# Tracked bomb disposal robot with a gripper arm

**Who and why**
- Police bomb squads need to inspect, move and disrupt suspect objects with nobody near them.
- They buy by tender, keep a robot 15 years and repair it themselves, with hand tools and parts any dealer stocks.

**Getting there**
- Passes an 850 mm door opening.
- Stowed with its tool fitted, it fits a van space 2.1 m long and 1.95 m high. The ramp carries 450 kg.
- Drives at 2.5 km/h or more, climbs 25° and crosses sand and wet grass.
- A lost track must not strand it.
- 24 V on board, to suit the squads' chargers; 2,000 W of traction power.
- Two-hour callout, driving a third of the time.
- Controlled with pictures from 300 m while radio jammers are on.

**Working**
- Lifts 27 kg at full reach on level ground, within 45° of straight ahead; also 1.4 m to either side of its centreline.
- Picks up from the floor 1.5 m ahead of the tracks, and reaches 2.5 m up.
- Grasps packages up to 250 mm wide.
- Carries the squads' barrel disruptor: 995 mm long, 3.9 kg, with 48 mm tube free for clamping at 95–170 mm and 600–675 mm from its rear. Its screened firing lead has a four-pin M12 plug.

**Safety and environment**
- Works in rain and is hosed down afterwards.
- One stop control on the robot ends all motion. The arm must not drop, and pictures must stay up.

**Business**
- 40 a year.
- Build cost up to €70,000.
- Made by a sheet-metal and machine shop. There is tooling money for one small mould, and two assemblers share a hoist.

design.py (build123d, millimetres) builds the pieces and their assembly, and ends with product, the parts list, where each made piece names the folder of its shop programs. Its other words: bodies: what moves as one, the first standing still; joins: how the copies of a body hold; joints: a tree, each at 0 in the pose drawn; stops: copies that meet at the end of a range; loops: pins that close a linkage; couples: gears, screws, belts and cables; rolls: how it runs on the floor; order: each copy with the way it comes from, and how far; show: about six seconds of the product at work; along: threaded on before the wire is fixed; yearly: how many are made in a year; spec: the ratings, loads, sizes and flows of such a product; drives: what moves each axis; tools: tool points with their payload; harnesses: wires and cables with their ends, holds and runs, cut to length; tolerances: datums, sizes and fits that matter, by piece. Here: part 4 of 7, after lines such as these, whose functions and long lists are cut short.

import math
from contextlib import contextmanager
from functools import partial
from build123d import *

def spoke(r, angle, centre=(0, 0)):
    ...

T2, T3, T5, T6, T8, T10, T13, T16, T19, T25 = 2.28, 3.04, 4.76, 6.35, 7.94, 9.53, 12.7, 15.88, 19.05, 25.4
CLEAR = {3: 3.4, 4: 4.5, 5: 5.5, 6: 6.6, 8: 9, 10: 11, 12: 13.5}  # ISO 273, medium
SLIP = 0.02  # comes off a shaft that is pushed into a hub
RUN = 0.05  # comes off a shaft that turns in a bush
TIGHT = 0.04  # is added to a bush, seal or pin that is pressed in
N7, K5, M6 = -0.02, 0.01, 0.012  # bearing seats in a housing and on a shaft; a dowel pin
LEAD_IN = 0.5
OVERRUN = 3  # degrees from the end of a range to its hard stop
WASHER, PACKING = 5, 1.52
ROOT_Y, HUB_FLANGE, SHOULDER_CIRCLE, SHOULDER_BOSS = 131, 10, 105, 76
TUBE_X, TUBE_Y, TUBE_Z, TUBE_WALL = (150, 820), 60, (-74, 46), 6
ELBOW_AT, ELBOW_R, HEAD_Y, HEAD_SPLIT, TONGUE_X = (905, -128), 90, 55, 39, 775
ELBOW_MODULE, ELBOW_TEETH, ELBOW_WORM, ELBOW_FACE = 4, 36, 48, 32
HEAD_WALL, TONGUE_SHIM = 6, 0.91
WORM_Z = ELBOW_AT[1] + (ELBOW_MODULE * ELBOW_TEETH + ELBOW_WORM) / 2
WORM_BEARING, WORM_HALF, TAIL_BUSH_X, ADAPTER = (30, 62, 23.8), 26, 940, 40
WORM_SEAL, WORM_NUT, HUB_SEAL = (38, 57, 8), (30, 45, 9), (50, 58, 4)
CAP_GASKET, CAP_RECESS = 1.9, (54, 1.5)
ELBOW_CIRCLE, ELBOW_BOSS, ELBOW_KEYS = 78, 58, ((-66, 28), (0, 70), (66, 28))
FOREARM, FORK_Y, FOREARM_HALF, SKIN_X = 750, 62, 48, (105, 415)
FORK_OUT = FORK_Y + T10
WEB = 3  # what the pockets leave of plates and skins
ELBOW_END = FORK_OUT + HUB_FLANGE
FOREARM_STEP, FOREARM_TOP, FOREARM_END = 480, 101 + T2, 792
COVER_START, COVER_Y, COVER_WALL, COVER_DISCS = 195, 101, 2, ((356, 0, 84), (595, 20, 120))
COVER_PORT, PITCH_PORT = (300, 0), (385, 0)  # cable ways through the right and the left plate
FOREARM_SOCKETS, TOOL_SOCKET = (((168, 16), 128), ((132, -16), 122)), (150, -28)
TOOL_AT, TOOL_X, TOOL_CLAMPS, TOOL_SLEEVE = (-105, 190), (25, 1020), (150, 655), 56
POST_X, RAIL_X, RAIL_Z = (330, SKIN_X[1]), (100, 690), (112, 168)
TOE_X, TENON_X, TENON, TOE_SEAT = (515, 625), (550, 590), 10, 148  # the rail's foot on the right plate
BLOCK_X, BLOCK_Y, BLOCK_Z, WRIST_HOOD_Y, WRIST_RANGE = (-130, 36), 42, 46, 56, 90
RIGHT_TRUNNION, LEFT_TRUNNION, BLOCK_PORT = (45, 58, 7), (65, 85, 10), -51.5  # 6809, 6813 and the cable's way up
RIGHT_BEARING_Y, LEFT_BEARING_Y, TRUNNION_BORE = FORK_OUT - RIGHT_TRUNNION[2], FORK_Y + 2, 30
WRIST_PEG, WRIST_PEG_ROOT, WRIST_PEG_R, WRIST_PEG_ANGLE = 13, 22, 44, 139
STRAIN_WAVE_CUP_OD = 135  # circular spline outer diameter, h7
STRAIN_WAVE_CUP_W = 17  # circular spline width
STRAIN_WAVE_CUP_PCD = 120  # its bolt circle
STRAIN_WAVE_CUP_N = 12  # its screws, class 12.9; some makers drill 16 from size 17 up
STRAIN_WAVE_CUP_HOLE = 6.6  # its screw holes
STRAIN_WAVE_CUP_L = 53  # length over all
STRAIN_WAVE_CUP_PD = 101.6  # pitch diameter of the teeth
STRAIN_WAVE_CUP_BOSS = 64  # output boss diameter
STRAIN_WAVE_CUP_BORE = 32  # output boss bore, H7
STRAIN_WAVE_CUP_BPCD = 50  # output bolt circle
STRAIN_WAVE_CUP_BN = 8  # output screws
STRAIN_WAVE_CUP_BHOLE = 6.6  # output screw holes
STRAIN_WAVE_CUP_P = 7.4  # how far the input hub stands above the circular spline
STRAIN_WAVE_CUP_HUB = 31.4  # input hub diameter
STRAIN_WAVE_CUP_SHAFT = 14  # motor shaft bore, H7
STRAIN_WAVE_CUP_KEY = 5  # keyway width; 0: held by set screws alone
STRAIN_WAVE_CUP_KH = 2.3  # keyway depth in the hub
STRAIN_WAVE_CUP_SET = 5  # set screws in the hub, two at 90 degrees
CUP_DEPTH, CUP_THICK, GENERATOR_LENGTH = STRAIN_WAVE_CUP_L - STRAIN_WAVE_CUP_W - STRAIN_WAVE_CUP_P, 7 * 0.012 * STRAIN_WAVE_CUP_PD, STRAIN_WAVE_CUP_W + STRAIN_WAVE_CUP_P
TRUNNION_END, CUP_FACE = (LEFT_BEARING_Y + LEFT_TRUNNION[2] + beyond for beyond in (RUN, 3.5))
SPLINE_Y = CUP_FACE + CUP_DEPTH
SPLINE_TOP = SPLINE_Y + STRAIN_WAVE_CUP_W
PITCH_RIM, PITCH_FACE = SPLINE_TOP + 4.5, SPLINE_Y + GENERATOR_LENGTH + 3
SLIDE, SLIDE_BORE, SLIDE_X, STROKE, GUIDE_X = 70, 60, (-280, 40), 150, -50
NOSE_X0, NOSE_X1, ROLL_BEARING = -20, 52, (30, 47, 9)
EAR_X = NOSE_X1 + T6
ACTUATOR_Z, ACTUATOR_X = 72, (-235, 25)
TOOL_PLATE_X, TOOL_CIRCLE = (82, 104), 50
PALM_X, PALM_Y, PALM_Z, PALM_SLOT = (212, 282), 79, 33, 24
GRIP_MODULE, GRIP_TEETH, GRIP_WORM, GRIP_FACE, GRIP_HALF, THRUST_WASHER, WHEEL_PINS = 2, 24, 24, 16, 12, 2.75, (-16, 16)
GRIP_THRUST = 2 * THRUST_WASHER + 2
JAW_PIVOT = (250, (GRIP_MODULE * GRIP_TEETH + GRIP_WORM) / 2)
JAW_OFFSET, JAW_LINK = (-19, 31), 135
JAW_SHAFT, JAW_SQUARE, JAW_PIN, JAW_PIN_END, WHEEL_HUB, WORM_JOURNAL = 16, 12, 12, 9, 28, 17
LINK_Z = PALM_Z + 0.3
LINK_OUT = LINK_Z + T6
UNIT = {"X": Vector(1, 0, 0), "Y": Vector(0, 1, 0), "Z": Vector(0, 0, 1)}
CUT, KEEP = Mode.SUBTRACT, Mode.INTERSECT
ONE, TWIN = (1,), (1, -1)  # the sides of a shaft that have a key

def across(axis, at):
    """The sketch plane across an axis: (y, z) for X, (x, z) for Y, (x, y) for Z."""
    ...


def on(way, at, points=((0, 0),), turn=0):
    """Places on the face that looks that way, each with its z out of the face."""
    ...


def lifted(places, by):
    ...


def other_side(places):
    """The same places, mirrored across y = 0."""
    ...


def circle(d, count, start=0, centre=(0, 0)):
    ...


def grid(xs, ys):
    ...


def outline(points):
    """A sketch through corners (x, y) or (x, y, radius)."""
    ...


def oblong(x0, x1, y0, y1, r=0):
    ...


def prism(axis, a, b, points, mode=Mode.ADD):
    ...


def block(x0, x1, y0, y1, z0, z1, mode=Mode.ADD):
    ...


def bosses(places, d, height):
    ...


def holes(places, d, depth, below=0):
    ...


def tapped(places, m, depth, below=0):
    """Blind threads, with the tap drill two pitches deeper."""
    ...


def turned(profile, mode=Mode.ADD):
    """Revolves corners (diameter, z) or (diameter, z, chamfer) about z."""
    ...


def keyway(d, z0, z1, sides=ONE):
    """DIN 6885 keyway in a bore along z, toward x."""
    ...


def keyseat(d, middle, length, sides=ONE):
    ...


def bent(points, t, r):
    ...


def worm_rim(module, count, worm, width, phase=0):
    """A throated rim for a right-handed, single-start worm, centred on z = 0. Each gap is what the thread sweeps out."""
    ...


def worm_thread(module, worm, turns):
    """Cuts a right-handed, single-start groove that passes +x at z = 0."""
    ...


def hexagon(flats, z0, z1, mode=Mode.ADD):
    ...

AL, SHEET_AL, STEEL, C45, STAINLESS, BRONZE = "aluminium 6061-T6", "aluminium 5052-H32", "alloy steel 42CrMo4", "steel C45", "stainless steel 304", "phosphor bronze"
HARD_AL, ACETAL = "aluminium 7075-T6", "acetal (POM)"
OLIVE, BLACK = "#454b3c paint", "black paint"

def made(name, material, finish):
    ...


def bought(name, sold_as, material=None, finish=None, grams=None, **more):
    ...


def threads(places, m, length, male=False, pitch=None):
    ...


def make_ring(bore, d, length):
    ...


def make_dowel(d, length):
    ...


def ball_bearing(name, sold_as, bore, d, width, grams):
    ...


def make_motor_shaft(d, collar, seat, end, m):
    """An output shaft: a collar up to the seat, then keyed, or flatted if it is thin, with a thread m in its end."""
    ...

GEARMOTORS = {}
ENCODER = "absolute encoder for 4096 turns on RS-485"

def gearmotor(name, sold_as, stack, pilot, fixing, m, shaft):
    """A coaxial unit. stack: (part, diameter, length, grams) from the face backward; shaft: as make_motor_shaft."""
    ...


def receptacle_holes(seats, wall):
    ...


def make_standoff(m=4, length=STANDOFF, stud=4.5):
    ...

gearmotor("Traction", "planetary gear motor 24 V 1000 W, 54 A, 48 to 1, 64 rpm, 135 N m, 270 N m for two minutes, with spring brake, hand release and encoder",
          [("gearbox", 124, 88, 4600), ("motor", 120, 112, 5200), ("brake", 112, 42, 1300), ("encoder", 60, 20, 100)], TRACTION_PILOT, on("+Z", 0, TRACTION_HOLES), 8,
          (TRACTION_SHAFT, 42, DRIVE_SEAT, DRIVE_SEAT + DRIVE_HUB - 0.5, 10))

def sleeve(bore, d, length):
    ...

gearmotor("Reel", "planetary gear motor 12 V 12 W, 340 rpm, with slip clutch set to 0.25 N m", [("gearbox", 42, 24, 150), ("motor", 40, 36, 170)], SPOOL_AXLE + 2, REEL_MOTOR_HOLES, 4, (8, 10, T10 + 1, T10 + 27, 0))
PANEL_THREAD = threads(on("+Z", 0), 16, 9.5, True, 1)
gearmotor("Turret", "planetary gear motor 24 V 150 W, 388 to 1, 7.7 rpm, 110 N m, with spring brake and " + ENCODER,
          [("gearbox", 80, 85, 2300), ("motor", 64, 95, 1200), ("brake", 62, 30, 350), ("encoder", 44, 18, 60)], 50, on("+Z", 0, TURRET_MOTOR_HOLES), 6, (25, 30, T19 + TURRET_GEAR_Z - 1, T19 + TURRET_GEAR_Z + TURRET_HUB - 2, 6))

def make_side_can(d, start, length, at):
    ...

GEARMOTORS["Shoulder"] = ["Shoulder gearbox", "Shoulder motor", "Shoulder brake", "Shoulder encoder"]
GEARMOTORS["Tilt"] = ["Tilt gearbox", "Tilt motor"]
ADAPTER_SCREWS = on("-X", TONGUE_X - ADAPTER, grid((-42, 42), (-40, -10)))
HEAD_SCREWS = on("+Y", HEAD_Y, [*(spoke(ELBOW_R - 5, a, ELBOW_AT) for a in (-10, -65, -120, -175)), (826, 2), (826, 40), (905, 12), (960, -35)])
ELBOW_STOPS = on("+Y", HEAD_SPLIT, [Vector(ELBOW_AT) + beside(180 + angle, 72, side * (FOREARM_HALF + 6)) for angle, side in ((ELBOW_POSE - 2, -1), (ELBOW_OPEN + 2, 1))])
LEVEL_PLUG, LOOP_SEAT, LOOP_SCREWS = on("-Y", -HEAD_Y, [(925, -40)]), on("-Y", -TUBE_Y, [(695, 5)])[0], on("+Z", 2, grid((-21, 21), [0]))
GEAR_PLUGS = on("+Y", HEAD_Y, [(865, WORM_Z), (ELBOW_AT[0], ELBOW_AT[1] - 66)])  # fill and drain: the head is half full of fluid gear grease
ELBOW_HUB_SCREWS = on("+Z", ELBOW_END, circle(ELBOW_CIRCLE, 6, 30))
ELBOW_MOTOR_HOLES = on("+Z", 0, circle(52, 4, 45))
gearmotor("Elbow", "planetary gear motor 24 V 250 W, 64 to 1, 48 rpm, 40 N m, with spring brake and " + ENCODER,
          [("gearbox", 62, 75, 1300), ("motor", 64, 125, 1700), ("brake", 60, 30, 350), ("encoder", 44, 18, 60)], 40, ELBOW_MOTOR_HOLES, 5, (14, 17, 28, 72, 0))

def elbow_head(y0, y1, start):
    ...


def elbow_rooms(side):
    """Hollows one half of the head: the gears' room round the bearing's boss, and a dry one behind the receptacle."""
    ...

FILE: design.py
@bought("Strap loop", "footman loop for a 25 mm strap", STAINLESS, "stainless steel", 9)
def make_strap_loop():
    with BuildPart() as p:
        prism("Y", -5, 5, bent([(-27, 0), (-13, 0), (-13, 7), (13, 7), (13, 0), (27, 0)], 2, 1))
        prism("Z", 0, 9, oblong(-27, 27, -5, 5, 4), KEEP)
        holes(LOOP_SCREWS, CLEAR[4], 2)
    return p.part


@made("Elbow cover", AL, OLIVE)
def make_elbow_cover():
    with BuildPart() as p:
        elbow_head(HEAD_SPLIT, HEAD_Y, TUBE_X[1] + 0.3)
        elbow_rooms(1)
        holes(ELBOW_STOPS, 12, HEAD_Y - HEAD_SPLIT, HEAD_SPLIT - HEAD_Y)  # the dowels that locate it stand out as the forearm's stops
        holes(GEAR_PLUGS, 10, HEAD_WALL)
        holes(HEAD_SCREWS, CLEAR[5], HEAD_Y - HEAD_SPLIT)
    return p.part


@made("Elbow motor adapter", AL, "aluminium")
def make_elbow_motor_adapter():
    face = on("+X", TONGUE_X, [(0, WORM_Z)])
    with BuildPart() as p:
        prism("X", TONGUE_X - ADAPTER, TONGUE_X, oblong(-50, 50, WORM_Z - 34, WORM_Z + 34, 6))
        holes(face, 40, ADAPTER)
        holes(face, 56, ADAPTER - 18)
        screws = [face[0] * s for s in ELBOW_MOTOR_HOLES]
        holes(screws, 10, ADAPTER - 12)
        holes(screws, CLEAR[5], ADAPTER)
        holes(ADAPTER_SCREWS, CLEAR[6], ADAPTER)
    return p.part


WORM_SEAT = TONGUE_X - ELBOW_AT[0]  # along the worm, from the middle of its thread
WORM_END, WORM_COLLAR = WORM_SEAT - 12, WORM_SEAT + WORM_BEARING[2]


@bought("Elbow worm", "ground worm shaft, module 4, 48 pitch diameter, one start, right hand, case-hardened to 60 HRC, ends finished to order", "case-hardening steel 16MnCr5", "ground steel", 1610,
        threads=threads(on("+Z", WORM_SEAT + 2), WORM_NUT[0], WORM_SEAT + 2 - WORM_END, True, 1.5))
def make_elbow_worm():
    tip, neck, land = ELBOW_WORM + 2 * ELBOW_MODULE, ELBOW_WORM - 2.5 * ELBOW_MODULE - 1, WORM_COLLAR + WORM_SEAL[2] + 6
    end, seat = TAIL_BUSH_X + 16 - ELBOW_AT[0], WORM_BEARING[0] + K5
    with BuildPart() as p:
        turned([(0, WORM_END), (WORM_NUT[0], WORM_END, 1), (WORM_NUT[0], WORM_SEAT + 2), (seat, WORM_SEAT + 3), (seat, WORM_COLLAR), (WORM_SEAL[0], WORM_COLLAR, 1), (WORM_SEAL[0], land), (neck, land), (neck, -WORM_HALF),
                (tip, -WORM_HALF), (tip, WORM_HALF), (20 - SLIP, WORM_HALF), (20 - SLIP, end, 1), (0, end)])
        worm_thread(ELBOW_MODULE, ELBOW_WORM, 3)
        holes(on("-Z", WORM_END), 14, 50)
        keyway(14, WORM_END, WORM_END + 44)
    return p.part


@bought("Worm nut", "self-locking bearing nut KMK 6, M30x1.5", "steel", "blackened steel", 50, threads=threads(on("+Z", WORM_NUT[2]), WORM_NUT[0], WORM_NUT[2], pitch=1.5))
def make_worm_nut():  # forearm and payload hang on it: 12.5 kN at the drive's peak, of a static 70
    bore, d, width = WORM_NUT
    with BuildPart() as p:
        turned([(bore, 0), (d, 0, LEAD_IN), (d, width - 2), (38, width), (bore, width)])
        with PolarLocations(d / 2, 4):
            Box(4, 5, 2 * width, mode=CUT)
    return p.part


@bought("Pull dowel", "hardened dowel pin 10 m6 x 20 with M6 pulling thread and air flat, ISO 8735", "bearing steel 100Cr6", "ground steel", threads=threads(on("+Z", 20), 6, 12))
def make_pull_dowel():  # drawn out, the four free the elbow drive from the tube
    with BuildPart() as p:
        add(make_dowel(10, 20))
        holes(on("+Z", 20), 6, 12)
    return p.part


@made("Elbow cap", AL, OLIVE)
def make_elbow_cap():  # its gasket shuts the hub's bore and keyways
    with BuildPart() as p:
        add(sleeve(10.5, 60, WASHER + CAP_RECESS[1]))
        holes(on("-Z", 0), *CAP_RECESS)
    return p.part


@made("Cap gasket", "rubber NBR", "black rubber")
def make_cap_gasket():  # drawn free: the cap squeezes it by a fifth
    return make_ring(10.5, CAP_RECESS[0] - 1, CAP_GASKET)


@bought("Elbow worm wheel", "throated worm wheel, module 4, 36 teeth, right hand, CuSn12Ni rim on a steel hub, bored and keyed to order", BRONZE, "bronze", 2900)
def make_elbow_worm_wheel():
    with BuildPart() as p:
        worm_rim(ELBOW_MODULE, ELBOW_TEETH, ELBOW_WORM, ELBOW_FACE)
        holes(on("+Z", ELBOW_FACE / 2) + on("-Z", -ELBOW_FACE / 2), 116, ELBOW_FACE / 2 - 5)
        half = [(58, HEAD_SPLIT - 2), (50, HEAD_SPLIT - 2), (50, HEAD_SPLIT), (0, HEAD_SPLIT)]
        turned([*half, *((d, -z) for d, z in half[::-1])])
        holes(on("+Z", HEAD_SPLIT), 40, 2 * HEAD_SPLIT)
        keyway(40, -HEAD_SPLIT, HEAD_SPLIT, TWIN)
        holes(on("+Z", ELBOW_FACE / 2, circle(87, 6, 30)), 22, ELBOW_FACE)
    return p.part

@made("Elbow shaft", STEEL, "steel")
def make_elbow_shaft():
    end = ELBOW_END - 0.2
    with BuildPart() as p:
        turned([(0, -end), (40 - SLIP, -end, LEAD_IN), (40 - SLIP, end, LEAD_IN), (0, end)])
        tapped(on("-Z", -end) + on("+Z", end), 10, 20)
        for key in ELBOW_KEYS:
            keyseat(40, *key, TWIN)
    return p.part


@made("Elbow hub", STEEL, OLIVE)
def make_elbow_hub():
    nose, boss = HEAD_SPLIT + 12, ELBOW_BOSS - RUN
    with BuildPart() as p:
        turned([(40, nose, LEAD_IN), (HUB_SEAL[0], nose, LEAD_IN), (HUB_SEAL[0], HEAD_Y + 1), (boss, HEAD_Y + 1, 1), (boss, FORK_OUT), (95, FORK_OUT, LEAD_IN), (95, ELBOW_END, 1), (40, ELBOW_END, LEAD_IN)])
        keyway(40, nose, ELBOW_END, TWIN)
        holes(ELBOW_HUB_SCREWS, CLEAR[8], HUB_FLANGE)
    return p.part


# ---------------------------------------------------------------- forearm

SKIN_TOP = FOREARM_HALF - 4
SKIN_SCREWS = on("-Y", -FORK_OUT, grid((120, 225, 290, 400), (SKIN_TOP - T10 / 2, T10 / 2 - SKIN_TOP)))
COVER_FIXINGS = [(COVER_START + 6, -28), (COVER_START + 6, 28), (FOREARM_STEP + 30, FOREARM_TOP - 6), (FOREARM - 25, FOREARM_TOP - 6),
                 (450, FOREARM_HALF - 6), *grid((450, 570, 690), [6 - FOREARM_HALF])]  # cover and right plate make a box
COVER_SCREWS = on("-Y", -COVER_Y, COVER_FIXINGS)
# Both rings of both wrist bearings are held both ways, so that the wrist block ties the fork's two plates together
RETAINER_SCREWS, TRUNNION_SCREWS = on("+Z", FORK_OUT + T2, circle(66, 4, 45)), on("+Z", FORK_OUT + T2, circle(37.5, 4, 45))
RAIL_MIDDLE = -FORK_Y - T10 / 2
CLAMP_Y, RAIL_IN, POST_FOOT, POST_WEB = RAIL_MIDDLE - T13 / 2, RAIL_MIDDLE + T13 / 2, 7, 8
POST_SCREWS = on("+Z", SKIN_TOP + POST_FOOT, grid((POST_X[0] + 17, POST_X[1] - 17), (-41, -26)))
RAIL_SCREWS = on("+Y", RAIL_IN + POST_WEB, grid((POST_X[0] + 16, POST_X[1] - 16), (RAIL_Z[0] + 12, RAIL_Z[1] - 18)))
TOE_SCREWS = on("+Z", TOE_SEAT, grid((TOE_X[0] + 15, TOE_X[1] - 15), [RAIL_MIDDLE]))
CLAMP_FOOT_SCREWS = on("+Y", RAIL_IN, grid((-12, 12), (RAIL_Z[0] + 20, RAIL_Z[0] + 42)))
CLAMP_SCREWS = on("-Y", TOOL_AT[0] - 16, grid([0], (TOOL_AT[1] - 37, TOOL_AT[1] + 37)))
SPLINE_SCREWS = on("+Z", SPLINE_TOP, circle(STRAIN_WAVE_CUP_PCD, STRAIN_WAVE_CUP_N, 165))  # the first two lie under the motor


def forearm_line(start):
    """The outline from the wrist over the step and back to start, an x and a radius."""
    low, end = -FOREARM_HALF, FOREARM_END
    return [(end, low, 14), (end, 45, 14), (FOREARM - 5, FOREARM_TOP, 14), (FOREARM_STEP + 16, FOREARM_TOP, 14), (FOREARM_STEP, -low, 14), (start[0], -low, start[1]), (start[0], low, start[1])]


def forearm_plate(side, pocket):
    """pocket: from where to where the inner face is milled out."""
    inner, (x0, x1), edge = on("+Y" if side < 0 else "-Y", side * FORK_Y, [(0, 0), *circle(ELBOW_CIRCLE, 6, 30)]), pocket, SKIN_TOP - T10 - 1
    prism("Y", side * FORK_Y, side * FORK_OUT, forearm_line((-FOREARM_HALF, FOREARM_HALF)))
    prism("Y", side * FORK_Y, side * (FORK_OUT - WEB), [(x0, -edge, 10), (x1, -edge, 10), (x1, 80, 10), (FOREARM_STEP + 24, 80, 10), (FOREARM_STEP + 10, edge, 20), (x0, edge, 10)], CUT)
    holes(inner[:1], ELBOW_BOSS, T10)
    holes(inner[1:], 8, T10)
    holes(SKIN_SCREWS + other_side(SKIN_SCREWS), CLEAR[5], T10)


FOREARM_SEATS = on("-Y", -FORK_OUT, [at for at, _ in FOREARM_SOCKETS])


@made("Right forearm plate", AL, OLIVE)
def make_right_forearm_plate():
    axis, swing = on("-Y", -FORK_OUT, [(FOREARM, 0)]), WRIST_RANGE + OVERRUN
    track = Wire([Edge.make_three_point_arc(*(spoke(WRIST_PEG_R, WRIST_PEG_ANGLE + a, (FOREARM, 0)) for a in (-swing, 0, swing)))])
    with BuildPart() as p:
        forearm_plate(-1, (COVER_START + 16, FOREARM - 60))
        holes(axis, RIGHT_TRUNNION[1] + N7, RIGHT_TRUNNION[2])
        holes(axis, RIGHT_TRUNNION[1] - 4, T10)
        holes([axis[0] * s for s in RETAINER_SCREWS], 3, T10, FORK_OUT + T2)
        extrude(across("Y", -FORK_Y) * Face(track.offset_2d(WRIST_PEG / 2 + 0.4)), amount=T10 - WEB, dir=-UNIT["Y"], mode=CUT)  # its ends stop the wrist
        holes(COVER_SCREWS, 4, T10, COVER_Y - FORK_OUT)
        holes(on("-Y", -FORK_OUT, [COVER_PORT]), 32, WEB)
        receptacle_holes(FOREARM_SEATS, T10)
        block(*TENON_X, -FORK_OUT, -FORK_Y, FOREARM_TOP - TENON - 0.5, FOREARM_TOP, CUT)
        tapped(TOE_SCREWS, 6, 17, TOE_SEAT - FOREARM_TOP)
    return p.part


@made("Left forearm plate", AL, OLIVE)
def make_left_forearm_plate():
    axis = on("+Y", FORK_Y, [(FOREARM, 0)])
    with BuildPart() as p:
        bosses(axis, STRAIN_WAVE_CUP_OD, T10)
        forearm_plate(1, (56, FOREARM - 72))
        holes(axis, LEFT_TRUNNION[1] + N7, FORK_OUT - LEFT_BEARING_Y, -T10)
        holes(axis, LEFT_TRUNNION[1] - 5, T10, -T10)
        holes([Pos(FOREARM, 0, 0) * on("+Y", 0)[0] * s for s in SPLINE_SCREWS], 6, SPLINE_TOP - FORK_Y)
        holes(on("+Y", FORK_OUT, [PITCH_PORT]), 20.5, WEB)
    return p.part


@made("Bearing retainer", STAINLESS, "stainless steel")
def make_bearing_retainer():
    with BuildPart() as p:
        turned(oblong(RIGHT_TRUNNION[1] - 4, 76, FORK_OUT, FORK_OUT + T2))
        holes(RETAINER_SCREWS, CLEAR[3], T2)
    return p.part


@made("Trunnion cap", STAINLESS, "stainless steel")
def make_trunnion_cap():
    with BuildPart() as p:
        turned(oblong(TRUNNION_BORE, RIGHT_TRUNNION[0] + 5, FORK_OUT, FORK_OUT + T2))
        holes(TRUNNION_SCREWS, CLEAR[3], T2)
    return p.part


def forearm_skin(end):
    block(*SKIN_X, -FORK_Y, FORK_Y, SKIN_TOP - T10, SKIN_TOP)
    prism("Z", SKIN_TOP - T10, SKIN_TOP - WEB, oblong(SKIN_X[0] + 6, end, 16 - FORK_Y, FORK_Y - 16, 10), CUT)
    tapped(SKIN_SCREWS + other_side(SKIN_SCREWS), 5, 12, T10)


@made("Forearm top", AL, OLIVE)
def make_forearm_top():
    with BuildPart() as p:
        forearm_skin(POST_X[0])
        holes(POST_SCREWS, 6, T10, POST_FOOT)
        holes(on("+Z", SKIN_TOP, [TOOL_SOCKET]), 16.5, WEB)
    return p.part


@made("Forearm bottom", AL, OLIVE)
def make_forearm_bottom():
    with BuildPart() as p:
        forearm_skin(SKIN_X[1] - 6)
    return p.part


@bought("Accessory socket", "sealed panel socket M12, 4 pins, M16x1 body", "brass", "nickel", 18, threads=PANEL_THREAD)
def make_accessory_socket():
    with BuildPart() as p:
        turned([(0, -9.5), (16, -9.5, 0.6), (16, 0), (15, 0), (15, 11), (0, 11)])
        hexagon(19, 0, 4)
    return p.part


@made("Cable cover", AL, OLIVE)
def make_cable_cover():
    edge, floor = outline(forearm_line((COVER_START, 8))), COVER_WALL - COVER_Y
    room = Face(edge.outer_wire().offset_2d(-COVER_WALL)) - [Face(Wire.make_circle(5)).translate(at) for at in COVER_FIXINGS]
    caps = on("+Y", floor, [disc[:2] for disc in COVER_DISCS])
    with BuildPart() as p:
        extrude(across("Y", -COVER_Y) * edge, amount=COVER_Y - FORK_OUT, dir=UNIT["Y"])
        extrude(across("Y", floor) * Face(room.face().outer_wire().offset_2d(-5).offset_2d(5)), amount=COVER_Y, dir=UNIT["Y"], mode=CUT)
        bosses(caps, 12, 4)
        holes(caps, 4, COVER_WALL + 4, -4)
        holes(COVER_SCREWS, CLEAR[4], COVER_Y - FORK_OUT)
        block(*TENON_X, CLAMP_Y - 0.2, -FORK_OUT, FOREARM_TOP - TENON, FOREARM_TOP, CUT)
        holes(on("-Y", -COVER_Y, [(x, z - 22) for x, z, _ in COVER_DISCS]), 22, COVER_WALL)  # to look at the cable
    return p.part


@made("Small inspection cap", SHEET_AL, OLIVE)
def make_small_inspection_cap():
    return make_ring(CLEAR[4], COVER_DISCS[0][2], T6)


@made("Large inspection cap", SHEET_AL, OLIVE)
def make_large_inspection_cap():
    return make_ring(CLEAR[4], COVER_DISCS[1][2], T3)


# The wrist's pitch drive sits on its axis, outside the left plate
REDUCER = "strain wave reducer, cup component set 40, 100 to 1, 265 N m"
PITCH_UNIT = "sealed right-angle gear motor 24 V 100 W, 18 to 1, 170 rpm, 4 N m, with spring brake and " + ENCODER
PITCH_SEAT, PITCH_HOLES, PITCH_PILOT, PITCH_MOTOR_Z = on("-Z", PITCH_FACE, turn=180)[0], on("+Z", 0, circle(46, 4, 45)), 34, -31
CUP_SCREWS = on("+Z", CUP_FACE, circle(STRAIN_WAVE_CUP_BPCD, STRAIN_WAVE_CUP_BN))  # class 12.9, as are the circular spline's
ball_bearing("Right wrist bearing", "thin-section ball bearing 6809-2RS", *RIGHT_TRUNNION, 40)
ball_bearing("Left wrist bearing", "thin-section ball bearing 6813-2RS", *LEFT_TRUNNION, 130)
bought("Large washer", "large washer 6.4 x 30 x 3", STAINLESS, "stainless steel", 16)(partial(make_ring, 6.4, 30, 3))


def make_strain_wave_cup_circular_spline():
    with BuildPart() as ring:
        Cylinder(STRAIN_WAVE_CUP_OD / 2, STRAIN_WAVE_CUP_W, align=(Align.CENTER, Align.CENTER, Align.MIN))
        chamfer(ring.edges().filter_by(GeomType.CIRCLE), 0.01 * STRAIN_WAVE_CUP_OD)
        Hole(0.501 * STRAIN_WAVE_CUP_PD)  # the fine teeth (0.2 to 1 mm high) are drawn as smooth faces
        with PolarLocations(STRAIN_WAVE_CUP_PCD / 2, STRAIN_WAVE_CUP_N):
            Hole(STRAIN_WAVE_CUP_HOLE / 2)
    return ring.part


def make_strain_wave_cup_flexspline():
    r, t = 0.4965 * STRAIN_WAVE_CUP_PD, 0.012 * STRAIN_WAVE_CUP_PD  # outside radius and wall of the cup
    low, b = STRAIN_WAVE_CUP_P + STRAIN_WAVE_CUP_W - STRAIN_WAVE_CUP_L, STRAIN_WAVE_CUP_BOSS / 2
    with BuildPart() as cup:
        with BuildSketch(Plane.XZ):
            with BuildLine():
                Polyline((0, low), (b, low), (b, low + t / 2), (r - 4 * t, low + t / 2), (r - t / 2, low + 4 * t), (r - t / 2, -t), (r, 0), (r, STRAIN_WAVE_CUP_W),
                         (r - 1.5 * t, STRAIN_WAVE_CUP_W), (r - 1.5 * t, -t), (r - 1.5 * t, low + 4.5 * t), (r - 4.5 * t, low + 1.5 * t), (b, low + 1.5 * t), (b, low + 7 * t), (0, low + 7 * t), close=True)
            make_face()
        revolve(axis=Axis.Z)
        Hole(STRAIN_WAVE_CUP_BORE / 2)
        with PolarLocations(STRAIN_WAVE_CUP_BPCD / 2, STRAIN_WAVE_CUP_BN):
            Hole(STRAIN_WAVE_CUP_BHOLE / 2)
    return cup.part


def make_strain_wave_cup_wave_generator():
    ball, mid = 0.07 * STRAIN_WAVE_CUP_PD, 0.41 * STRAIN_WAVE_CUP_PD  # balls of the thin bearing and their circle; its ellipse (a few tenths) isn't drawn
    up = (Align.CENTER, Align.CENTER, Align.MAX)
    with BuildPart() as plug:
        with Locations((0, 0, STRAIN_WAVE_CUP_W - 0.3)):
            Cylinder(0.475 * STRAIN_WAVE_CUP_PD, STRAIN_WAVE_CUP_W - 0.3, align=up)
        with BuildSketch(Plane.XY.offset(STRAIN_WAVE_CUP_W)):  # gap between the races, where the balls show
            Circle(mid + 0.4 * ball)
            Circle(mid - 0.4 * ball, mode=Mode.SUBTRACT)
        extrude(amount=-STRAIN_WAVE_CUP_W / 2, mode=Mode.SUBTRACT)
        with Locations((0, 0, STRAIN_WAVE_CUP_W / 2)):
            with PolarLocations(mid, 23):
                Sphere(ball / 2)
        with Locations((0, 0, STRAIN_WAVE_CUP_W + STRAIN_WAVE_CUP_P)):
            Cylinder(STRAIN_WAVE_CUP_HUB / 2, STRAIN_WAVE_CUP_W + STRAIN_WAVE_CUP_P, align=up)
            Hole(STRAIN_WAVE_CUP_SHAFT / 2)
            if STRAIN_WAVE_CUP_KEY:
                with Locations((0, STRAIN_WAVE_CUP_SHAFT / 4 + STRAIN_WAVE_CUP_KH / 2, 0)):
                    Box(STRAIN_WAVE_CUP_KEY, STRAIN_WAVE_CUP_SHAFT / 2 + STRAIN_WAVE_CUP_KH, 3 * (STRAIN_WAVE_CUP_W + STRAIN_WAVE_CUP_P), mode=Mode.SUBTRACT)
        with Locations(Location((0, -STRAIN_WAVE_CUP_HUB / 4, STRAIN_WAVE_CUP_W + STRAIN_WAVE_CUP_P / 2), (90, 0, 0)), Location((STRAIN_WAVE_CUP_HUB / 4, 0, STRAIN_WAVE_CUP_W + STRAIN_WAVE_CUP_P / 2), (0, 90, 0))):
            Cylinder(STRAIN_WAVE_CUP_SET / 2, STRAIN_WAVE_CUP_HUB / 2, mode=Mode.SUBTRACT)
    return plug.part


GENERATOR_SCREW_Z = STRAIN_WAVE_CUP_W + STRAIN_WAVE_CUP_P / 2
GENERATOR_HOLES = on("-Y", -STRAIN_WAVE_CUP_HUB / 2, [(0, GENERATOR_SCREW_Z)]) + on("+X", STRAIN_WAVE_CUP_HUB / 2, [(0, GENERATOR_SCREW_Z)])  # unused: a key and an end screw hold it
bought("Circular spline", REDUCER, "cast iron", "grey steel", 850)(make_strain_wave_cup_circular_spline)
bought("Flexspline", REDUCER, "alloy steel", "steel", 340)(make_strain_wave_cup_flexspline)
bought("Wave generator", REDUCER, "bearing steel 100Cr6", "ground steel", 510, threads=threads(GENERATOR_HOLES, STRAIN_WAVE_CUP_SET, (STRAIN_WAVE_CUP_HUB - STRAIN_WAVE_CUP_SHAFT) / 2))(make_strain_wave_cup_wave_generator)


@made("Flexspline washer", STAINLESS, "stainless steel")
def make_flexspline_washer():
    z = CUP_FACE + CUP_THICK
    with BuildPart() as p:
        turned([(STRAIN_WAVE_CUP_BORE, z), (STRAIN_WAVE_CUP_BOSS, z), (STRAIN_WAVE_CUP_BOSS, z + T3), (STRAIN_WAVE_CUP_BORE, z + T3)])
        holes(CUP_SCREWS, CLEAR[6], T3, -CUP_THICK - T3)
    return p.part


@made("Trunnion washer", STAINLESS, "stainless steel")
def make_trunnion_washer():  # clamped between the wrist block and the flexspline, it laps the bearing's inner ring
    bore, rim, boss = STRAIN_WAVE_CUP_BORE + 0.2, LEFT_TRUNNION[0] + 5, STRAIN_WAVE_CUP_BOSS
    with BuildPart() as p:
        turned([(bore, TRUNNION_END, LEAD_IN), (rim, TRUNNION_END), (rim, CUP_FACE - 1), (boss, CUP_FACE - 1), (boss, CUP_FACE), (bore, CUP_FACE, LEAD_IN)])
        holes(CUP_SCREWS, CLEAR[6], CUP_FACE - TRUNNION_END)
    return p.part


@made("Pitch housing", AL, OLIVE)
def make_pitch_housing():  # it centres on the wrist bearing's outer ring
    seat, back = LEFT_TRUNNION[1], LEFT_BEARING_Y + LEFT_TRUNNION[2]
    with BuildPart() as p:
        turned([(seat, FORK_OUT, LEAD_IN), (132, FORK_OUT, LEAD_IN), (132, SPLINE_Y - 4), (141, SPLINE_Y - 4, 1), (141, PITCH_RIM, LEAD_IN), (STRAIN_WAVE_CUP_OD + SLIP, PITCH_RIM, LEAD_IN), (STRAIN_WAVE_CUP_OD + SLIP, SPLINE_Y),
                (108, SPLINE_Y), (108, back + 2), (80, back + 2), (80, back), (seat, back)])
        holes(SPLINE_SCREWS, CLEAR[6], SPLINE_TOP - FORK_OUT)
    return p.part


@made("Pitch lid", AL, OLIVE)
def make_pitch_lid():
    rim = STRAIN_WAVE_CUP_OD - SLIP
    with BuildPart() as p:
        turned([(106, SPLINE_TOP), (rim, SPLINE_TOP, LEAD_IN), (rim, PITCH_RIM, LEAD_IN), (80, PITCH_RIM), (80, PITCH_FACE, LEAD_IN), (PITCH_PILOT, PITCH_FACE, LEAD_IN), (PITCH_PILOT, PITCH_FACE - 6),
                (58, PITCH_FACE - 6), (58, SPLINE_TOP + 1), (106, SPLINE_TOP + 1)])
        holes([PITCH_SEAT * s for s in PITCH_HOLES], CLEAR[5], 6, -6)
        holes(SPLINE_SCREWS[:2], 11, 5, -5)
        holes(SPLINE_SCREWS[2:], CLEAR[6], 5, -5)
    return p.part


@bought("Pitch gearbox", PITCH_UNIT, AL, OLIVE, 420, threads=threads(PITCH_HOLES, 5, 10))
def make_pitch_gearbox():
    with BuildPart() as p:
        prism("Z", -56, 0, oblong(-28, 30, -28, 28, 8))
        bosses(on("+Z", 0), PITCH_PILOT - RUN, 2)
        holes(on("+Z", 2), 17 + RUN, 22)
        holes(PITCH_HOLES, 5, 10)
    return p.part


bought("Pitch motor", PITCH_UNIT, "steel", OLIVE, 850)(partial(make_side_can, 54, 30, 90, (0, PITCH_MOTOR_Z)))
bought("Pitch brake", PITCH_UNIT, "steel", OLIVE, 180)(partial(make_side_can, 52, 120, 26, (0, PITCH_MOTOR_Z)))
bought("Pitch encoder", PITCH_UNIT, "steel", OLIVE, 50)(partial(make_side_can, 44, 146, 18, (0, PITCH_MOTOR_Z)))
bought("Pitch motor shaft", PITCH_UNIT, "steel", "steel", threads=threads(on("+Z", GENERATOR_LENGTH + 2.6), 6, 15))(partial(make_motor_shaft, 14, 17, 3, GENERATOR_LENGTH + 2.6, 6))
GEARMOTORS["Pitch"] = ["Pitch gearbox", "Pitch motor", "Pitch brake", "Pitch encoder"]


@made("Tool post", AL, OLIVE)
def make_tool_post():
    top = RAIL_Z[1] - 8
    with BuildPart() as p:
        block(*POST_X, RAIL_IN, -19, SKIN_TOP, top)
        prism("Y", RAIL_IN + POST_WEB, 0, oblong(POST_X[0] + 5, POST_X[1] - 5, SKIN_TOP + POST_FOOT, top + 10, 5), CUT)
        holes(POST_SCREWS, CLEAR[6], POST_FOOT)
        holes(RAIL_SCREWS, CLEAR[8], POST_WEB)
    return p.part


@made("Tool rail", AL, BLACK)
def make_tool_rail():  # its tenon leads the tool's kick straight into the right forearm plate
    (x0, x1), (z0, z1) = RAIL_X, RAIL_Z
    with BuildPart() as p:
        prism("Y", CLAMP_Y, RAIL_IN, oblong(x0, x1, z0, z1, 8))
        block(*TOE_X, CLAMP_Y, RAIL_IN, FOREARM_TOP, z0)
        block(TENON_X[0] + 0.1, TENON_X[1] - 0.1, CLAMP_Y, RAIL_IN, FOREARM_TOP - TENON, z0)
        for screw in TOE_SCREWS:
            prism("Y", CLAMP_Y, RAIL_IN, oblong(screw.position.X - 11, screw.position.X + 11, TOE_SEAT, z1 + 10, 5), CUT)
        for start, end in ((TOOL_CLAMPS[0] + 26, POST_X[0]), (POST_X[1], TOE_X[0] - 8)):
            prism("Y", CLAMP_Y + WEB, RAIL_IN, oblong(start, end, z0 + 9, z1 - 9, 10), CUT)
        holes(TOE_SCREWS, CLEAR[6], TOE_SEAT - FOREARM_TOP)
        holes(RAIL_SCREWS, 8, T13, POST_WEB)
        holes([Pos(x, 0, 0) * s for x in TOOL_CLAMPS for s in CLAMP_FOOT_SCREWS], CLEAR[6], T13)
    return p.part


@made("Tool saddle", AL, BLACK)
def make_tool_saddle():
    with BuildPart() as p:
        prism("X", -24, 24, oblong(TOOL_AT[0] + 1, CLAMP_Y, RAIL_Z[0] + 10, TOOL_AT[1] + 46, 2))
        holes(on("+X", 24, [TOOL_AT]), TOOL_SLEEVE - 8, 48)
        tapped(CLAMP_FOOT_SCREWS, 6, 15, T13)
        tapped(CLAMP_SCREWS, 6, 16, 17)
    return p.part


@made("Tool clamp cap", AL, BLACK)
def make_tool_clamp_cap():
    y, z = TOOL_AT
    with BuildPart() as p:
        half = [(y - 1, 46, 2), (y - 16, 46, 2), (y - 16, 28, 10), (y - 31, 14, 6)]
        prism("X", -24, 24, [*((a, z + b, r) for a, b, r in half), *((a, z - b, r) for a, b, r in half[::-1])])
        holes(on("+X", 24, [TOOL_AT]), TOOL_SLEEVE - 8, 48)
        holes(CLAMP_SCREWS, CLEAR[6], 15)
    return p.part


@bought("Barrel tool", "barrel tool (disruptor) with sight, lead and its own safety interlock, sealed unit as sold", "steel", "#1c1e26 paint", 3900)
def make_barrel_tool():  # its outside only
    (y, z), (x0, x1) = TOOL_AT, TOOL_X
    with BuildPart() as p:
        bosses(on("+X", x0, [TOOL_AT]), TOOL_SLEEVE, 95)
        bosses(on("+X", x0, [TOOL_AT]), TOOL_SLEEVE - 8, 690)
        prism("Y", y - 26, y + 26, [(270, z - 30, 8), (625, z - 38, 8), (625, z + 40, 8), (560, z + 52, 40), (385, z + 52, 20), (345, z + 28, 20), (270, z + 28, 8)])
        prism("Y", y - 16, y + 16, [(195, z + 15), (335, z + 15), (335, z + 70, 5), (250, z + 70, 5), (240, z + 52), (195, z + 48, 5)])
        bosses(on("+X", 700, [(y, z + 17)]), 25, x1 - 700)
        bosses(on("+X", 700, [(y, z - 18)]), 25, x1 - 705)
        prism("X", x1 - 42, x1 - 12, oblong(y - 16, y + 16, z - 34, z + 33, 14))
        prism("Y", y - 5, y + 5, oblong(x1 - 38, x1 - 16, z + 25, z + 56, 4))
    return p.part


# ---------------------------------------------------------------- wrist

HOOD_POSTS = on("+Z", BLOCK_Z + 6, grid((-27, 17), (-33, 33)))
HOOD_POST = FOREARM_TOP - T2 - BLOCK_Z - 6
WRIST_HOOD_SCREWS = lifted(HOOD_POSTS, HOOD_POST + T2)
EAR_SCREWS = on("+X", EAR_X, circle(76, 4, 45))
TOOL_HOLES = circle(TOOL_CIRCLE, 4, 45)
ROLL_MOTOR_HOLES, GRIP_MOTOR_HOLES = on("+Z", 0, circle(33, 4, 45)), on("+Z", 0, circle(36, 4))
NOSE_SCREWS = [Pos(0, 0, 26) * Rot(0, 0, a) * on("+X", SLIDE / 2 - 0.5)[0] for a in (0, 90, 180)]
WRIST_CAMERA_AT, WRIST_LAMP_AT = (118, -35), (70, 20)
ball_bearing("Roll bearing", "thin-section ball bearing 6906-2RS", *ROLL_BEARING, 50)
bought("Slide bush", "steel-backed PTFE plain bush ISO 3547, 70 x 75 x 40", "steel", "grey steel", 170)(partial(make_ring, SLIDE, SLIDE + 5 + TIGHT, 40))
bought("Hood post", "hexagon standoff M6 x 49, male and female", AL, "aluminium", threads=threads(on("+Z", 0), 6, 18, True) + threads(on("+Z", HOOD_POST), 6, 13.5))(partial(make_standoff, 6, HOOD_POST, 18))
gearmotor("Roll", "planetary gear motor 24 V 60 W, 300 to 1, 10 rpm, 30 N m, with spring brake and " + ENCODER,
          [("gearbox", 52, 80, 850), ("motor", 52, 95, 750), ("brake", 42, 24, 130), ("encoder", 36, 16, 40)], 24, ROLL_MOTOR_HOLES, 4, (14, 17, 16, 36, 0))


@made("Wrist block", AL, OLIVE)
def make_wrist_block():  # its trunnions are one with it: the left takes the reducer's cup, the right is hollow for the cable
    (x0, x1), y, z, left = BLOCK_X, BLOCK_Y, BLOCK_Z, on("+Y", 0)[0]
    peg, half = on("-Y", -y, [spoke(WRIST_PEG_R, WRIST_PEG_ANGLE)]), [(14, -z), (y, -18), (y, 18), (14, z)]
    with BuildPart() as p:
        prism("X", x0, x1, [*half, *((-a, b) for a, b in half[::-1])])
        prism("X", -45, x1, [(36, -z), (y, -40), (y, z), (-y, z), (-y, -28), (-24, -z)])
        for d, end in ((RIGHT_TRUNNION[0] + 5, RIGHT_BEARING_Y), (RIGHT_TRUNNION[0] - SLIP, FORK_OUT)):
            bosses(on("-Y", -y), d, end - y)
        for d, end in ((LEFT_TRUNNION[0] + 5, LEFT_BEARING_Y), (LEFT_TRUNNION[0] - SLIP, TRUNNION_END), (STRAIN_WAVE_CUP_BORE - SLIP, CUP_FACE + 4)):
            bosses(on("+Y", y), d, end - y)
        bosses(peg, WRIST_PEG_ROOT, FORK_Y - 1 - y)
        bosses(peg, WRIST_PEG, FORK_OUT - WEB - 1 - y)
        holes(on("+X", x1), SLIDE + 2, x1 - x0)
        holes(on("+X", x1) + on("-X", x0), SLIDE + 5, 40)
        holes(on("-Y", -FORK_OUT), TRUNNION_BORE, FORK_OUT - y)
        tapped([on("-Y", 0)[0] * s for s in TRUNNION_SCREWS], 3, 8, T2)
        holes(on("+Z", 30, [(0, BLOCK_PORT)]), 18, 30)
        holes(on("+Y", CUP_FACE + 4), 25, CUP_FACE + 4 - y)
        tapped([left * s for s in CUP_SCREWS], 6, 17, CUP_FACE - TRUNNION_END)
        holes(on("-Z", -z, [(GUIDE_X, 0)]), 12, z)
        tapped(HOOD_POSTS, 6, 14, 6)
    return p.part


@bought("Guide pin", "set screw ISO 4028 M12 x 16, dog point 8.5", STAINLESS, "stainless steel", 10, threads=threads(on("+Z", 0), 12, 10, True))
def make_guide_pin():
    with BuildPart() as p:
        turned([(0, -16), (8.5, -16, 0.3), (8.5, -10), (12, -10), (12, 0, 0.6), (0, 0)])
        hexagon(6, -5, 0, CUT)
    return p.part


@made("Slide tube", AL, "grey anodised aluminium")
def make_slide_tube():
    x0, x1 = SLIDE_X
    with BuildPart() as p:
        turned([(SLIDE_BORE, x0), (SLIDE - 0.1, x0, 1), (SLIDE - 0.1, x1, LEAD_IN), (SLIDE_BORE + 1, x1, LEAD_IN), (SLIDE_BORE + 1, NOSE_X0 - 2), (SLIDE_BORE, NOSE_X0 - 2)])
        prism("Y", -SLIDE / 2, 3.7 - SLIDE / 2, oblong(-4.3, 4.3, GUIDE_X - STROKE - 4.4, GUIDE_X + 4.4, 4.3), CUT)  # guide slot: its ends are the stops
        holes(NOSE_SCREWS, 6, 7, -0.5)
    return p.part


@made("Slide cap", AL, "grey anodised aluminium")
def make_slide_cap():
    x, plug = SLIDE_X[0], SLIDE_BORE - 0.5
    with BuildPart() as p:
        turned([(14, x - 2), (SLIDE - 1, x - 2, LEAD_IN), (SLIDE - 1, x), (plug, x), (plug, x + 8, LEAD_IN), (plug - 4, x + 8), (plug - 4, x), (14, x)])
    return p.part


@made("Roll housing", AL, OLIVE)
def make_roll_housing():
    spigot, seat = SLIDE_BORE + 1 - RUN, ROLL_BEARING[1]
    with BuildPart() as p:
        turned([(24, NOSE_X0, LEAD_IN), (spigot, NOSE_X0, 1), (spigot, SLIDE_X[1]), (88, SLIDE_X[1], LEAD_IN), (88, NOSE_X1, LEAD_IN), (seat, NOSE_X1, LEAD_IN), (seat, 0), (42, 0), (42, NOSE_X0 + 6), (24, NOSE_X0 + 6)])
        holes(lifted(ROLL_MOTOR_HOLES, NOSE_X0 + 6), CLEAR[4], 6)
        holes(on("+Z", NOSE_X1, circle(76, 4, 45)), 5, NOSE_X1 - SLIDE_X[1])
        holes(NOSE_SCREWS, 6.1, 14)  # the set screws' ends key it
    return p.part


@made("Roll spindle", STEEL, "steel")
def make_roll_spindle():
    d, width, (seat, end) = ROLL_BEARING[0] + K5, ROLL_BEARING[2], TOOL_PLATE_X
    with BuildPart() as p:
        turned([(0, -4), (d, -4, LEAD_IN), (d, width), (35, width), (35, NOSE_X1 - width), (d, NOSE_X1 - width), (d, seat, LEAD_IN), (25 - SLIP, seat), (25 - SLIP, end - 0.5, LEAD_IN), (0, end - 0.5)])
        holes(on("-Z", -4), 14, 28)
        keyway(14, -4, 16)
        keyseat(25, sum(TOOL_PLATE_X) / 2, 18)
        tapped(on("+Z", end - 0.5), 6, 14)
    return p.part


@made("Push plate", AL, OLIVE)
def make_push_plate():
    with BuildPart() as p:
        prism("X", NOSE_X1, EAR_X, [(-46, -46, 46), (46, -46, 46), (46, 25, 20), (14, ACTUATOR_Z + 14, 10), (-14, ACTUATOR_Z + 14, 10), (-46, 25, 20)])
        holes(on("+X", EAR_X), 42, T6)
        holes(EAR_SCREWS, CLEAR[5], T6)
        holes(on("+X", EAR_X, [(0, ACTUATOR_Z)]), CLEAR[8], T6)
    return p.part


SLIP_RING = "through-bore slip ring, bore 30, 4 ways, 5 A, sealed"


@bought("Slip ring stator", SLIP_RING, AL, "black anodised aluminium", 130)
def make_slip_ring_stator():
    with BuildPart() as p:
        turned([(52.2, EAR_X), (88, EAR_X), (88, EAR_X + 3), (65, EAR_X + 3), (65, EAR_X + 18, 1), (52.2, EAR_X + 18)])
        holes(on("+Z", EAR_X + 3, circle(76, 4, 45)), CLEAR[5], 3)
    return p.part


ROTOR_SET_SCREW = on("+X", 19, [(0, 19.8)])


@bought("Slip ring rotor", SLIP_RING, AL, "black anodised aluminium", 50, threads=threads(ROTOR_SET_SCREW, 3, 4))
def make_slip_ring_rotor():
    with BuildPart() as p:
        turned([(30.1, 0), (52, 0), (52, 17), (38, 17), (38, 22.5), (30.1, 22.5)])
        holes(ROTOR_SET_SCREW, 3, 5)
    return p.part


@made("Tool plate", HARD_AL, OLIVE)
def make_tool_plate():
    x0, x1 = TOOL_PLATE_X
    with BuildPart() as p:
        turned([(25, x0, LEAD_IN), (66, x0, 1), (66, x1 - 4), (58 - RUN, x1 - 4), (58 - RUN, x1, LEAD_IN), (25, x1, LEAD_IN)])
        keyway(25, x0, x1)
        holes(on("+Z", x1, TOOL_HOLES), 6, x1 - x0)  # four M6 on a 50 circle
        holes(on("+Z", x1, [(-22, 0)]), 7, x1 - x0)  # the gripper's leads
    return p.part


ACTUATOR = "linear actuator 24 V 40 W, self-locking lead screw Tr16x4, 150 stroke, 600 N, 20 mm/s, with end switches and potentiometer"


@bought("Extension actuator", ACTUATOR, AL, "aluminium", 1150)
def make_extension_actuator():
    with BuildPart() as p:
        prism("X", *ACTUATOR_X, oblong(-23, 23, BLOCK_Z + 2, ACTUATOR_Z + 24, 10))
        block(-35, ACTUATOR_X[1], -40, 40, BLOCK_Z, BLOCK_Z + 6)
        block(-125, 0, -14, 14, BLOCK_Z, BLOCK_Z + 6)
        holes(HOOD_POSTS, CLEAR[6], 6)
        holes(on("+X", ACTUATOR_X[1], [(0, ACTUATOR_Z)]), 22 + RUN, 200)
    return p.part


@bought("Extension rod", ACTUATOR, STAINLESS, "stainless steel", 280, threads=threads(on("+X", NOSE_X1, [(0, ACTUATOR_Z)]), 8, 18))
def make_extension_rod():
    with BuildPart() as p:
        bosses(on("-X", NOSE_X1, [(0, ACTUATOR_Z)]), 22, 225)
        holes(on("+X", NOSE_X1, [(0, ACTUATOR_Z)]), 8, 18)
    return p.part


@made("Wrist hood", SHEET_AL, OLIVE)
def make_wrist_hood():
    y = WRIST_HOOD_Y
    with BuildPart() as p:
        prism("X", ACTUATOR_X[0] - 8, BLOCK_X[1], bent([(y, BLOCK_Z + 1), (y, FOREARM_TOP), (-y, FOREARM_TOP), (-y, BLOCK_Z + 1)], T2, 3))
        holes(WRIST_HOOD_SCREWS, CLEAR[6], T2)
    return p.part


@made("Wrist camera bracket", SHEET_AL, OLIVE)
def make_wrist_camera_bracket():
    with BuildPart() as p:
        prism("Z", FOREARM_TOP, FOREARM_TOP + T3, [(3, -52, 5), (3, 44, 5), (84, 44, 8), (84, -8, 8), (132, -22, 8), (132, -52, 8)])
        holes(WRIST_HOOD_SCREWS[2:], CLEAR[6], T3, -T3)
        holes(on("-Z", FOREARM_TOP, [WRIST_CAMERA_AT, WRIST_LAMP_AT]), 8.4, T3)
    return p.part


@bought("Wrist camera", "colour camera 12 V 2 W, sealed, hollow M8 stud", AL, BLACK, 110, threads=threads(on("+Z", 0), 8, 8, True))
def make_wrist_camera():
    with BuildPart() as p:
        turned([(0, -8), (8, -8, 0.6), (8, 0), (0, 0)])
        prism("X", -10, 25, oblong(-21, 21, 0, 42, 5))
        holes(on("+X", 25, [(0, 21)]), 26, 4)
    return p.part


# ---------------------------------------------------------------- gripper

JAW_PIVOTS = [JAW_PIVOT, (JAW_PIVOT[0] + JAW_OFFSET[0], JAW_PIVOT[1] + JAW_OFFSET[1])]
SHAFT_PIVOTS, PIN_PIVOTS = (grid([x], (y, -y)) for x, y in JAW_PIVOTS)
PALM_FLOOR = PALM_X[0] + 10
BRIDGE_SCREWS = on("+X", PALM_X[1] + T13, grid((-7, 7), (-28.5, 28.5)))
PALM_SLOPE = Plane((244, PALM_Y, 0), (2, -3, 0), (3, 2, 0)).location  # the body's sloping left side: x down it, z out of it
GEAR_COVER_SCREWS = [PALM_SLOPE * s for s in on("+Z", T13, grid((14, 60), (-28.5, 28.5)))]
bought("Jaw bush", "wrapped bronze bush 12 x 14 x 9", BRONZE, "bronze", 3)(partial(make_ring, JAW_PIN, JAW_PIN + 2 + TIGHT, 9))
bought("Shaft bush", "wrapped bronze bush 16 x 18 x 9", BRONZE, "bronze", 4)(partial(make_ring, JAW_SHAFT, JAW_SHAFT + 2 + TIGHT, 9))
bought("Link washer", "extra large washer ISO 7094 5.5 x 18 x 2", STAINLESS, "stainless steel", 4)(partial(make_ring, CLEAR[5], 18, 2))
bought("Worm bush", "wrapped bronze bush 10 x 12 x 10", BRONZE, "bronze", 3)(partial(make_ring, 10, 12 + TIGHT, 10))
THRUST = "needle thrust bearing AXK 1024 with two washers LS 1024, 10 x 24 x 7.5"
bought("Thrust washer", THRUST, "bearing steel 100Cr6", "ground steel", 8)(partial(make_ring, 10, 24, THRUST_WASHER - RUN))
bought("Thrust bearing", THRUST, "bearing steel 100Cr6", "ground steel", 11)(partial(make_ring, 10.1, 24, THRUST_WASHER + 2))
REAR_THRUST = "needle thrust bearing AXK 1730 with two washers LS 1730, 17 x 30 x 7.5"  # it takes the 5.2 kN of opening, of a static 39, and the gearbox none
bought("Rear thrust washer", REAR_THRUST, "bearing steel 100Cr6", "ground steel", 10)(partial(make_ring, WORM_JOURNAL, 30, THRUST_WASHER - RUN))
bought("Rear thrust bearing", REAR_THRUST, "bearing steel 100Cr6", "ground steel", 14)(partial(make_ring, WORM_JOURNAL + 0.1, 30, THRUST_WASHER + 2))
bought("Wheel pin", "coiled spring pin, heavy duty, 4 x 28", "spring steel", "blackened steel", 2)(partial(make_ring, 1.8, 4 + TIGHT, WHEEL_HUB))

gearmotor("Grip", "planetary gear motor 24 V 40 W, 169 to 1, 25 rpm, 10 N m", [("gearbox", 42, 40, 320), ("motor", 38, 48, 220)], 25, GRIP_MOTOR_HOLES, 3, (10, 12, 9, 33, 0))


@made("Roll sleeve", AL, OLIVE)
def make_roll_sleeve():
    return sleeve(58, 66, PALM_X[0] - TOOL_PLATE_X[1] + 4)


@made("Gripper body", AL, OLIVE)
def make_gripper_body():
    x0, x1 = PALM_X
    half = [(x0, PALM_Y, 6), (244, PALM_Y, 10), (x1, 22, 6)]
    with BuildPart() as p:
        prism("Z", -PALM_Z, PALM_Z, [*half, *((x, -y, r) for x, y, r in half[::-1])])
        block(PALM_FLOOR, x1, -PALM_Y, PALM_Y, -PALM_SLOT, PALM_SLOT, CUT)
        holes(on("+Z", PALM_Z, SHAFT_PIVOTS), JAW_SHAFT + 2, 2 * PALM_Z)
        holes(on("+Z", PALM_Z, PIN_PIVOTS), JAW_PIN + 2, 2 * PALM_Z)
        floor = on("+X", PALM_FLOOR)
        holes(floor, WORM_JOURNAL + 0.5, 10)
        holes(on("-X", x0), 25, 3)
        holes(on("+X", PALM_FLOOR, TOOL_HOLES), CLEAR[6], 10)
        holes([floor[0] * s for s in GRIP_MOTOR_HOLES], CLEAR[3], 10)
        tapped(BRIDGE_SCREWS, 4, 14, T13)
        tapped(GEAR_COVER_SCREWS + other_side(GEAR_COVER_SCREWS), 4, 9, T13)
    return p.part


@made("Gear cover", AL, OLIVE)
def make_gear_cover():  # it keeps fingers off the worm gears; the wheel's teeth stand 8.1 proud of the slope, into its pocket
    x = PALM_X[1]
    with BuildPart() as p:
        prism("Z", -PALM_Z, PALM_Z, bent([(218, PALM_Y), (244, PALM_Y, 10), (x, 22, 6), (x, 15.3)], T13, 0))
        block(PALM_X[0], x, PALM_Y + 4, PALM_Y + 20, -PALM_Z, PALM_Z, CUT)  # passes the barrel tool
        extrude(Plane(PALM_SLOPE) * outline(oblong(17, 61, -22, 22, 6)), amount=T13 - WEB, dir=Plane(PALM_SLOPE).z_dir, mode=CUT)
        holes(GEAR_COVER_SCREWS, CLEAR[4], T13)
    return p.part


@made("Worm bridge", AL, OLIVE)
def make_worm_bridge():
    with BuildPart() as p:
        prism("X", PALM_X[1], PALM_X[1] + T13, oblong(-15, 15, -PALM_Z, PALM_Z, 3))
        holes(on("-X", PALM_X[1]), 12, T13)
        holes(BRIDGE_SCREWS, CLEAR[4], T13)
    return p.part


@bought("Gripper worm", "ground worm shaft, module 2, 24 pitch diameter, one start, right hand, case-hardened to 60 HRC, ends finished to order", "case-hardening steel 16MnCr5", "ground steel", 140)
def make_gripper_worm():
    start, thrust = PALM_FLOOR - JAW_PIVOT[0], PALM_X[1] - GRIP_THRUST - JAW_PIVOT[0]
    tip, neck, collar = GRIP_WORM + 2 * GRIP_MODULE, GRIP_WORM - 2.5 * GRIP_MODULE - 1, start + GRIP_THRUST
    with BuildPart() as p:
        turned([(0, start + 0.3), (WORM_JOURNAL - RUN, start + 0.3, LEAD_IN), (WORM_JOURNAL - RUN, collar), (24, collar), (24, collar + 3.5, LEAD_IN), (neck, collar + 3.5), (neck, -GRIP_HALF), (tip, -GRIP_HALF),
                (tip, GRIP_HALF), (neck, GRIP_HALF), (neck, thrust), (10 - RUN, thrust), (10 - RUN, thrust + GRIP_THRUST + 10, LEAD_IN), (0, thrust + GRIP_THRUST + 10)])
        worm_thread(GRIP_MODULE, GRIP_WORM, 3)
        holes(on("-Z", start), 10, 26)
        keyway(10, start, start + 24)
    return p.part


@bought("Gripper worm wheel", "throated worm wheel, module 2, 24 teeth, right hand, aluminium bronze CuAl10Ni, bored and drilled to order", BRONZE, "bronze", 270)
def make_gripper_worm_wheel():  # its teeth stand a quarter pitch off the pin, so that one piece suits both sides of the worm
    with BuildPart() as p:
        worm_rim(GRIP_MODULE, GRIP_TEETH, GRIP_WORM, GRIP_FACE, 90 / GRIP_TEETH)
        turned([(0, 0.3 - PALM_SLOT), (WHEEL_HUB, 0.3 - PALM_SLOT, LEAD_IN), (WHEEL_HUB, PALM_SLOT - 0.3, LEAD_IN), (0, PALM_SLOT - 0.3)])
        holes(on("+Z", PALM_SLOT), JAW_SHAFT, 2 * PALM_SLOT)
        holes(on("+X", WHEEL_HUB / 2, grid([0], WHEEL_PINS)), 4, WHEEL_HUB)
    return p.part


PIN_END = LINK_OUT - 0.2


@made("Jaw pin", STAINLESS, "stainless steel")
def make_jaw_pin():  # screws and large washers clamp the links to its shoulders
    half = [(JAW_PIN - RUN, LINK_Z), (JAW_PIN_END - SLIP, LINK_Z), (JAW_PIN_END - SLIP, PIN_END, 0.3), (0, PIN_END)]
    with BuildPart() as p:
        turned([*half, *((d, -z, *chamfer) for d, z, *chamfer in half[::-1])])
        tapped(on("+Z", PIN_END) + on("-Z", -PIN_END), 5, 10)
    return p.part


@made("Jaw shaft", STEEL, "steel")
def make_jaw_shaft():  # its squares are pressed into the links, which leaves no play
    square = (JAW_SQUARE + TIGHT) / 2
    with BuildPart() as p:
        block(-JAW_SHAFT, JAW_SHAFT, -JAW_SHAFT, JAW_SHAFT, -LINK_Z, LINK_Z)
        block(-square, square, -square, square, -PIN_END, PIN_END)
        turned([(0, -PIN_END), (JAW_SHAFT - RUN, -PIN_END, LEAD_IN), (JAW_SHAFT - RUN, PIN_END, LEAD_IN), (0, PIN_END)], KEEP)
        tapped(on("+Z", PIN_END) + on("-Z", -PIN_END), 5, 10)
        holes(on("+X", JAW_SHAFT / 2, grid([0], WHEEL_PINS)), 4, JAW_SHAFT)
    return p.part
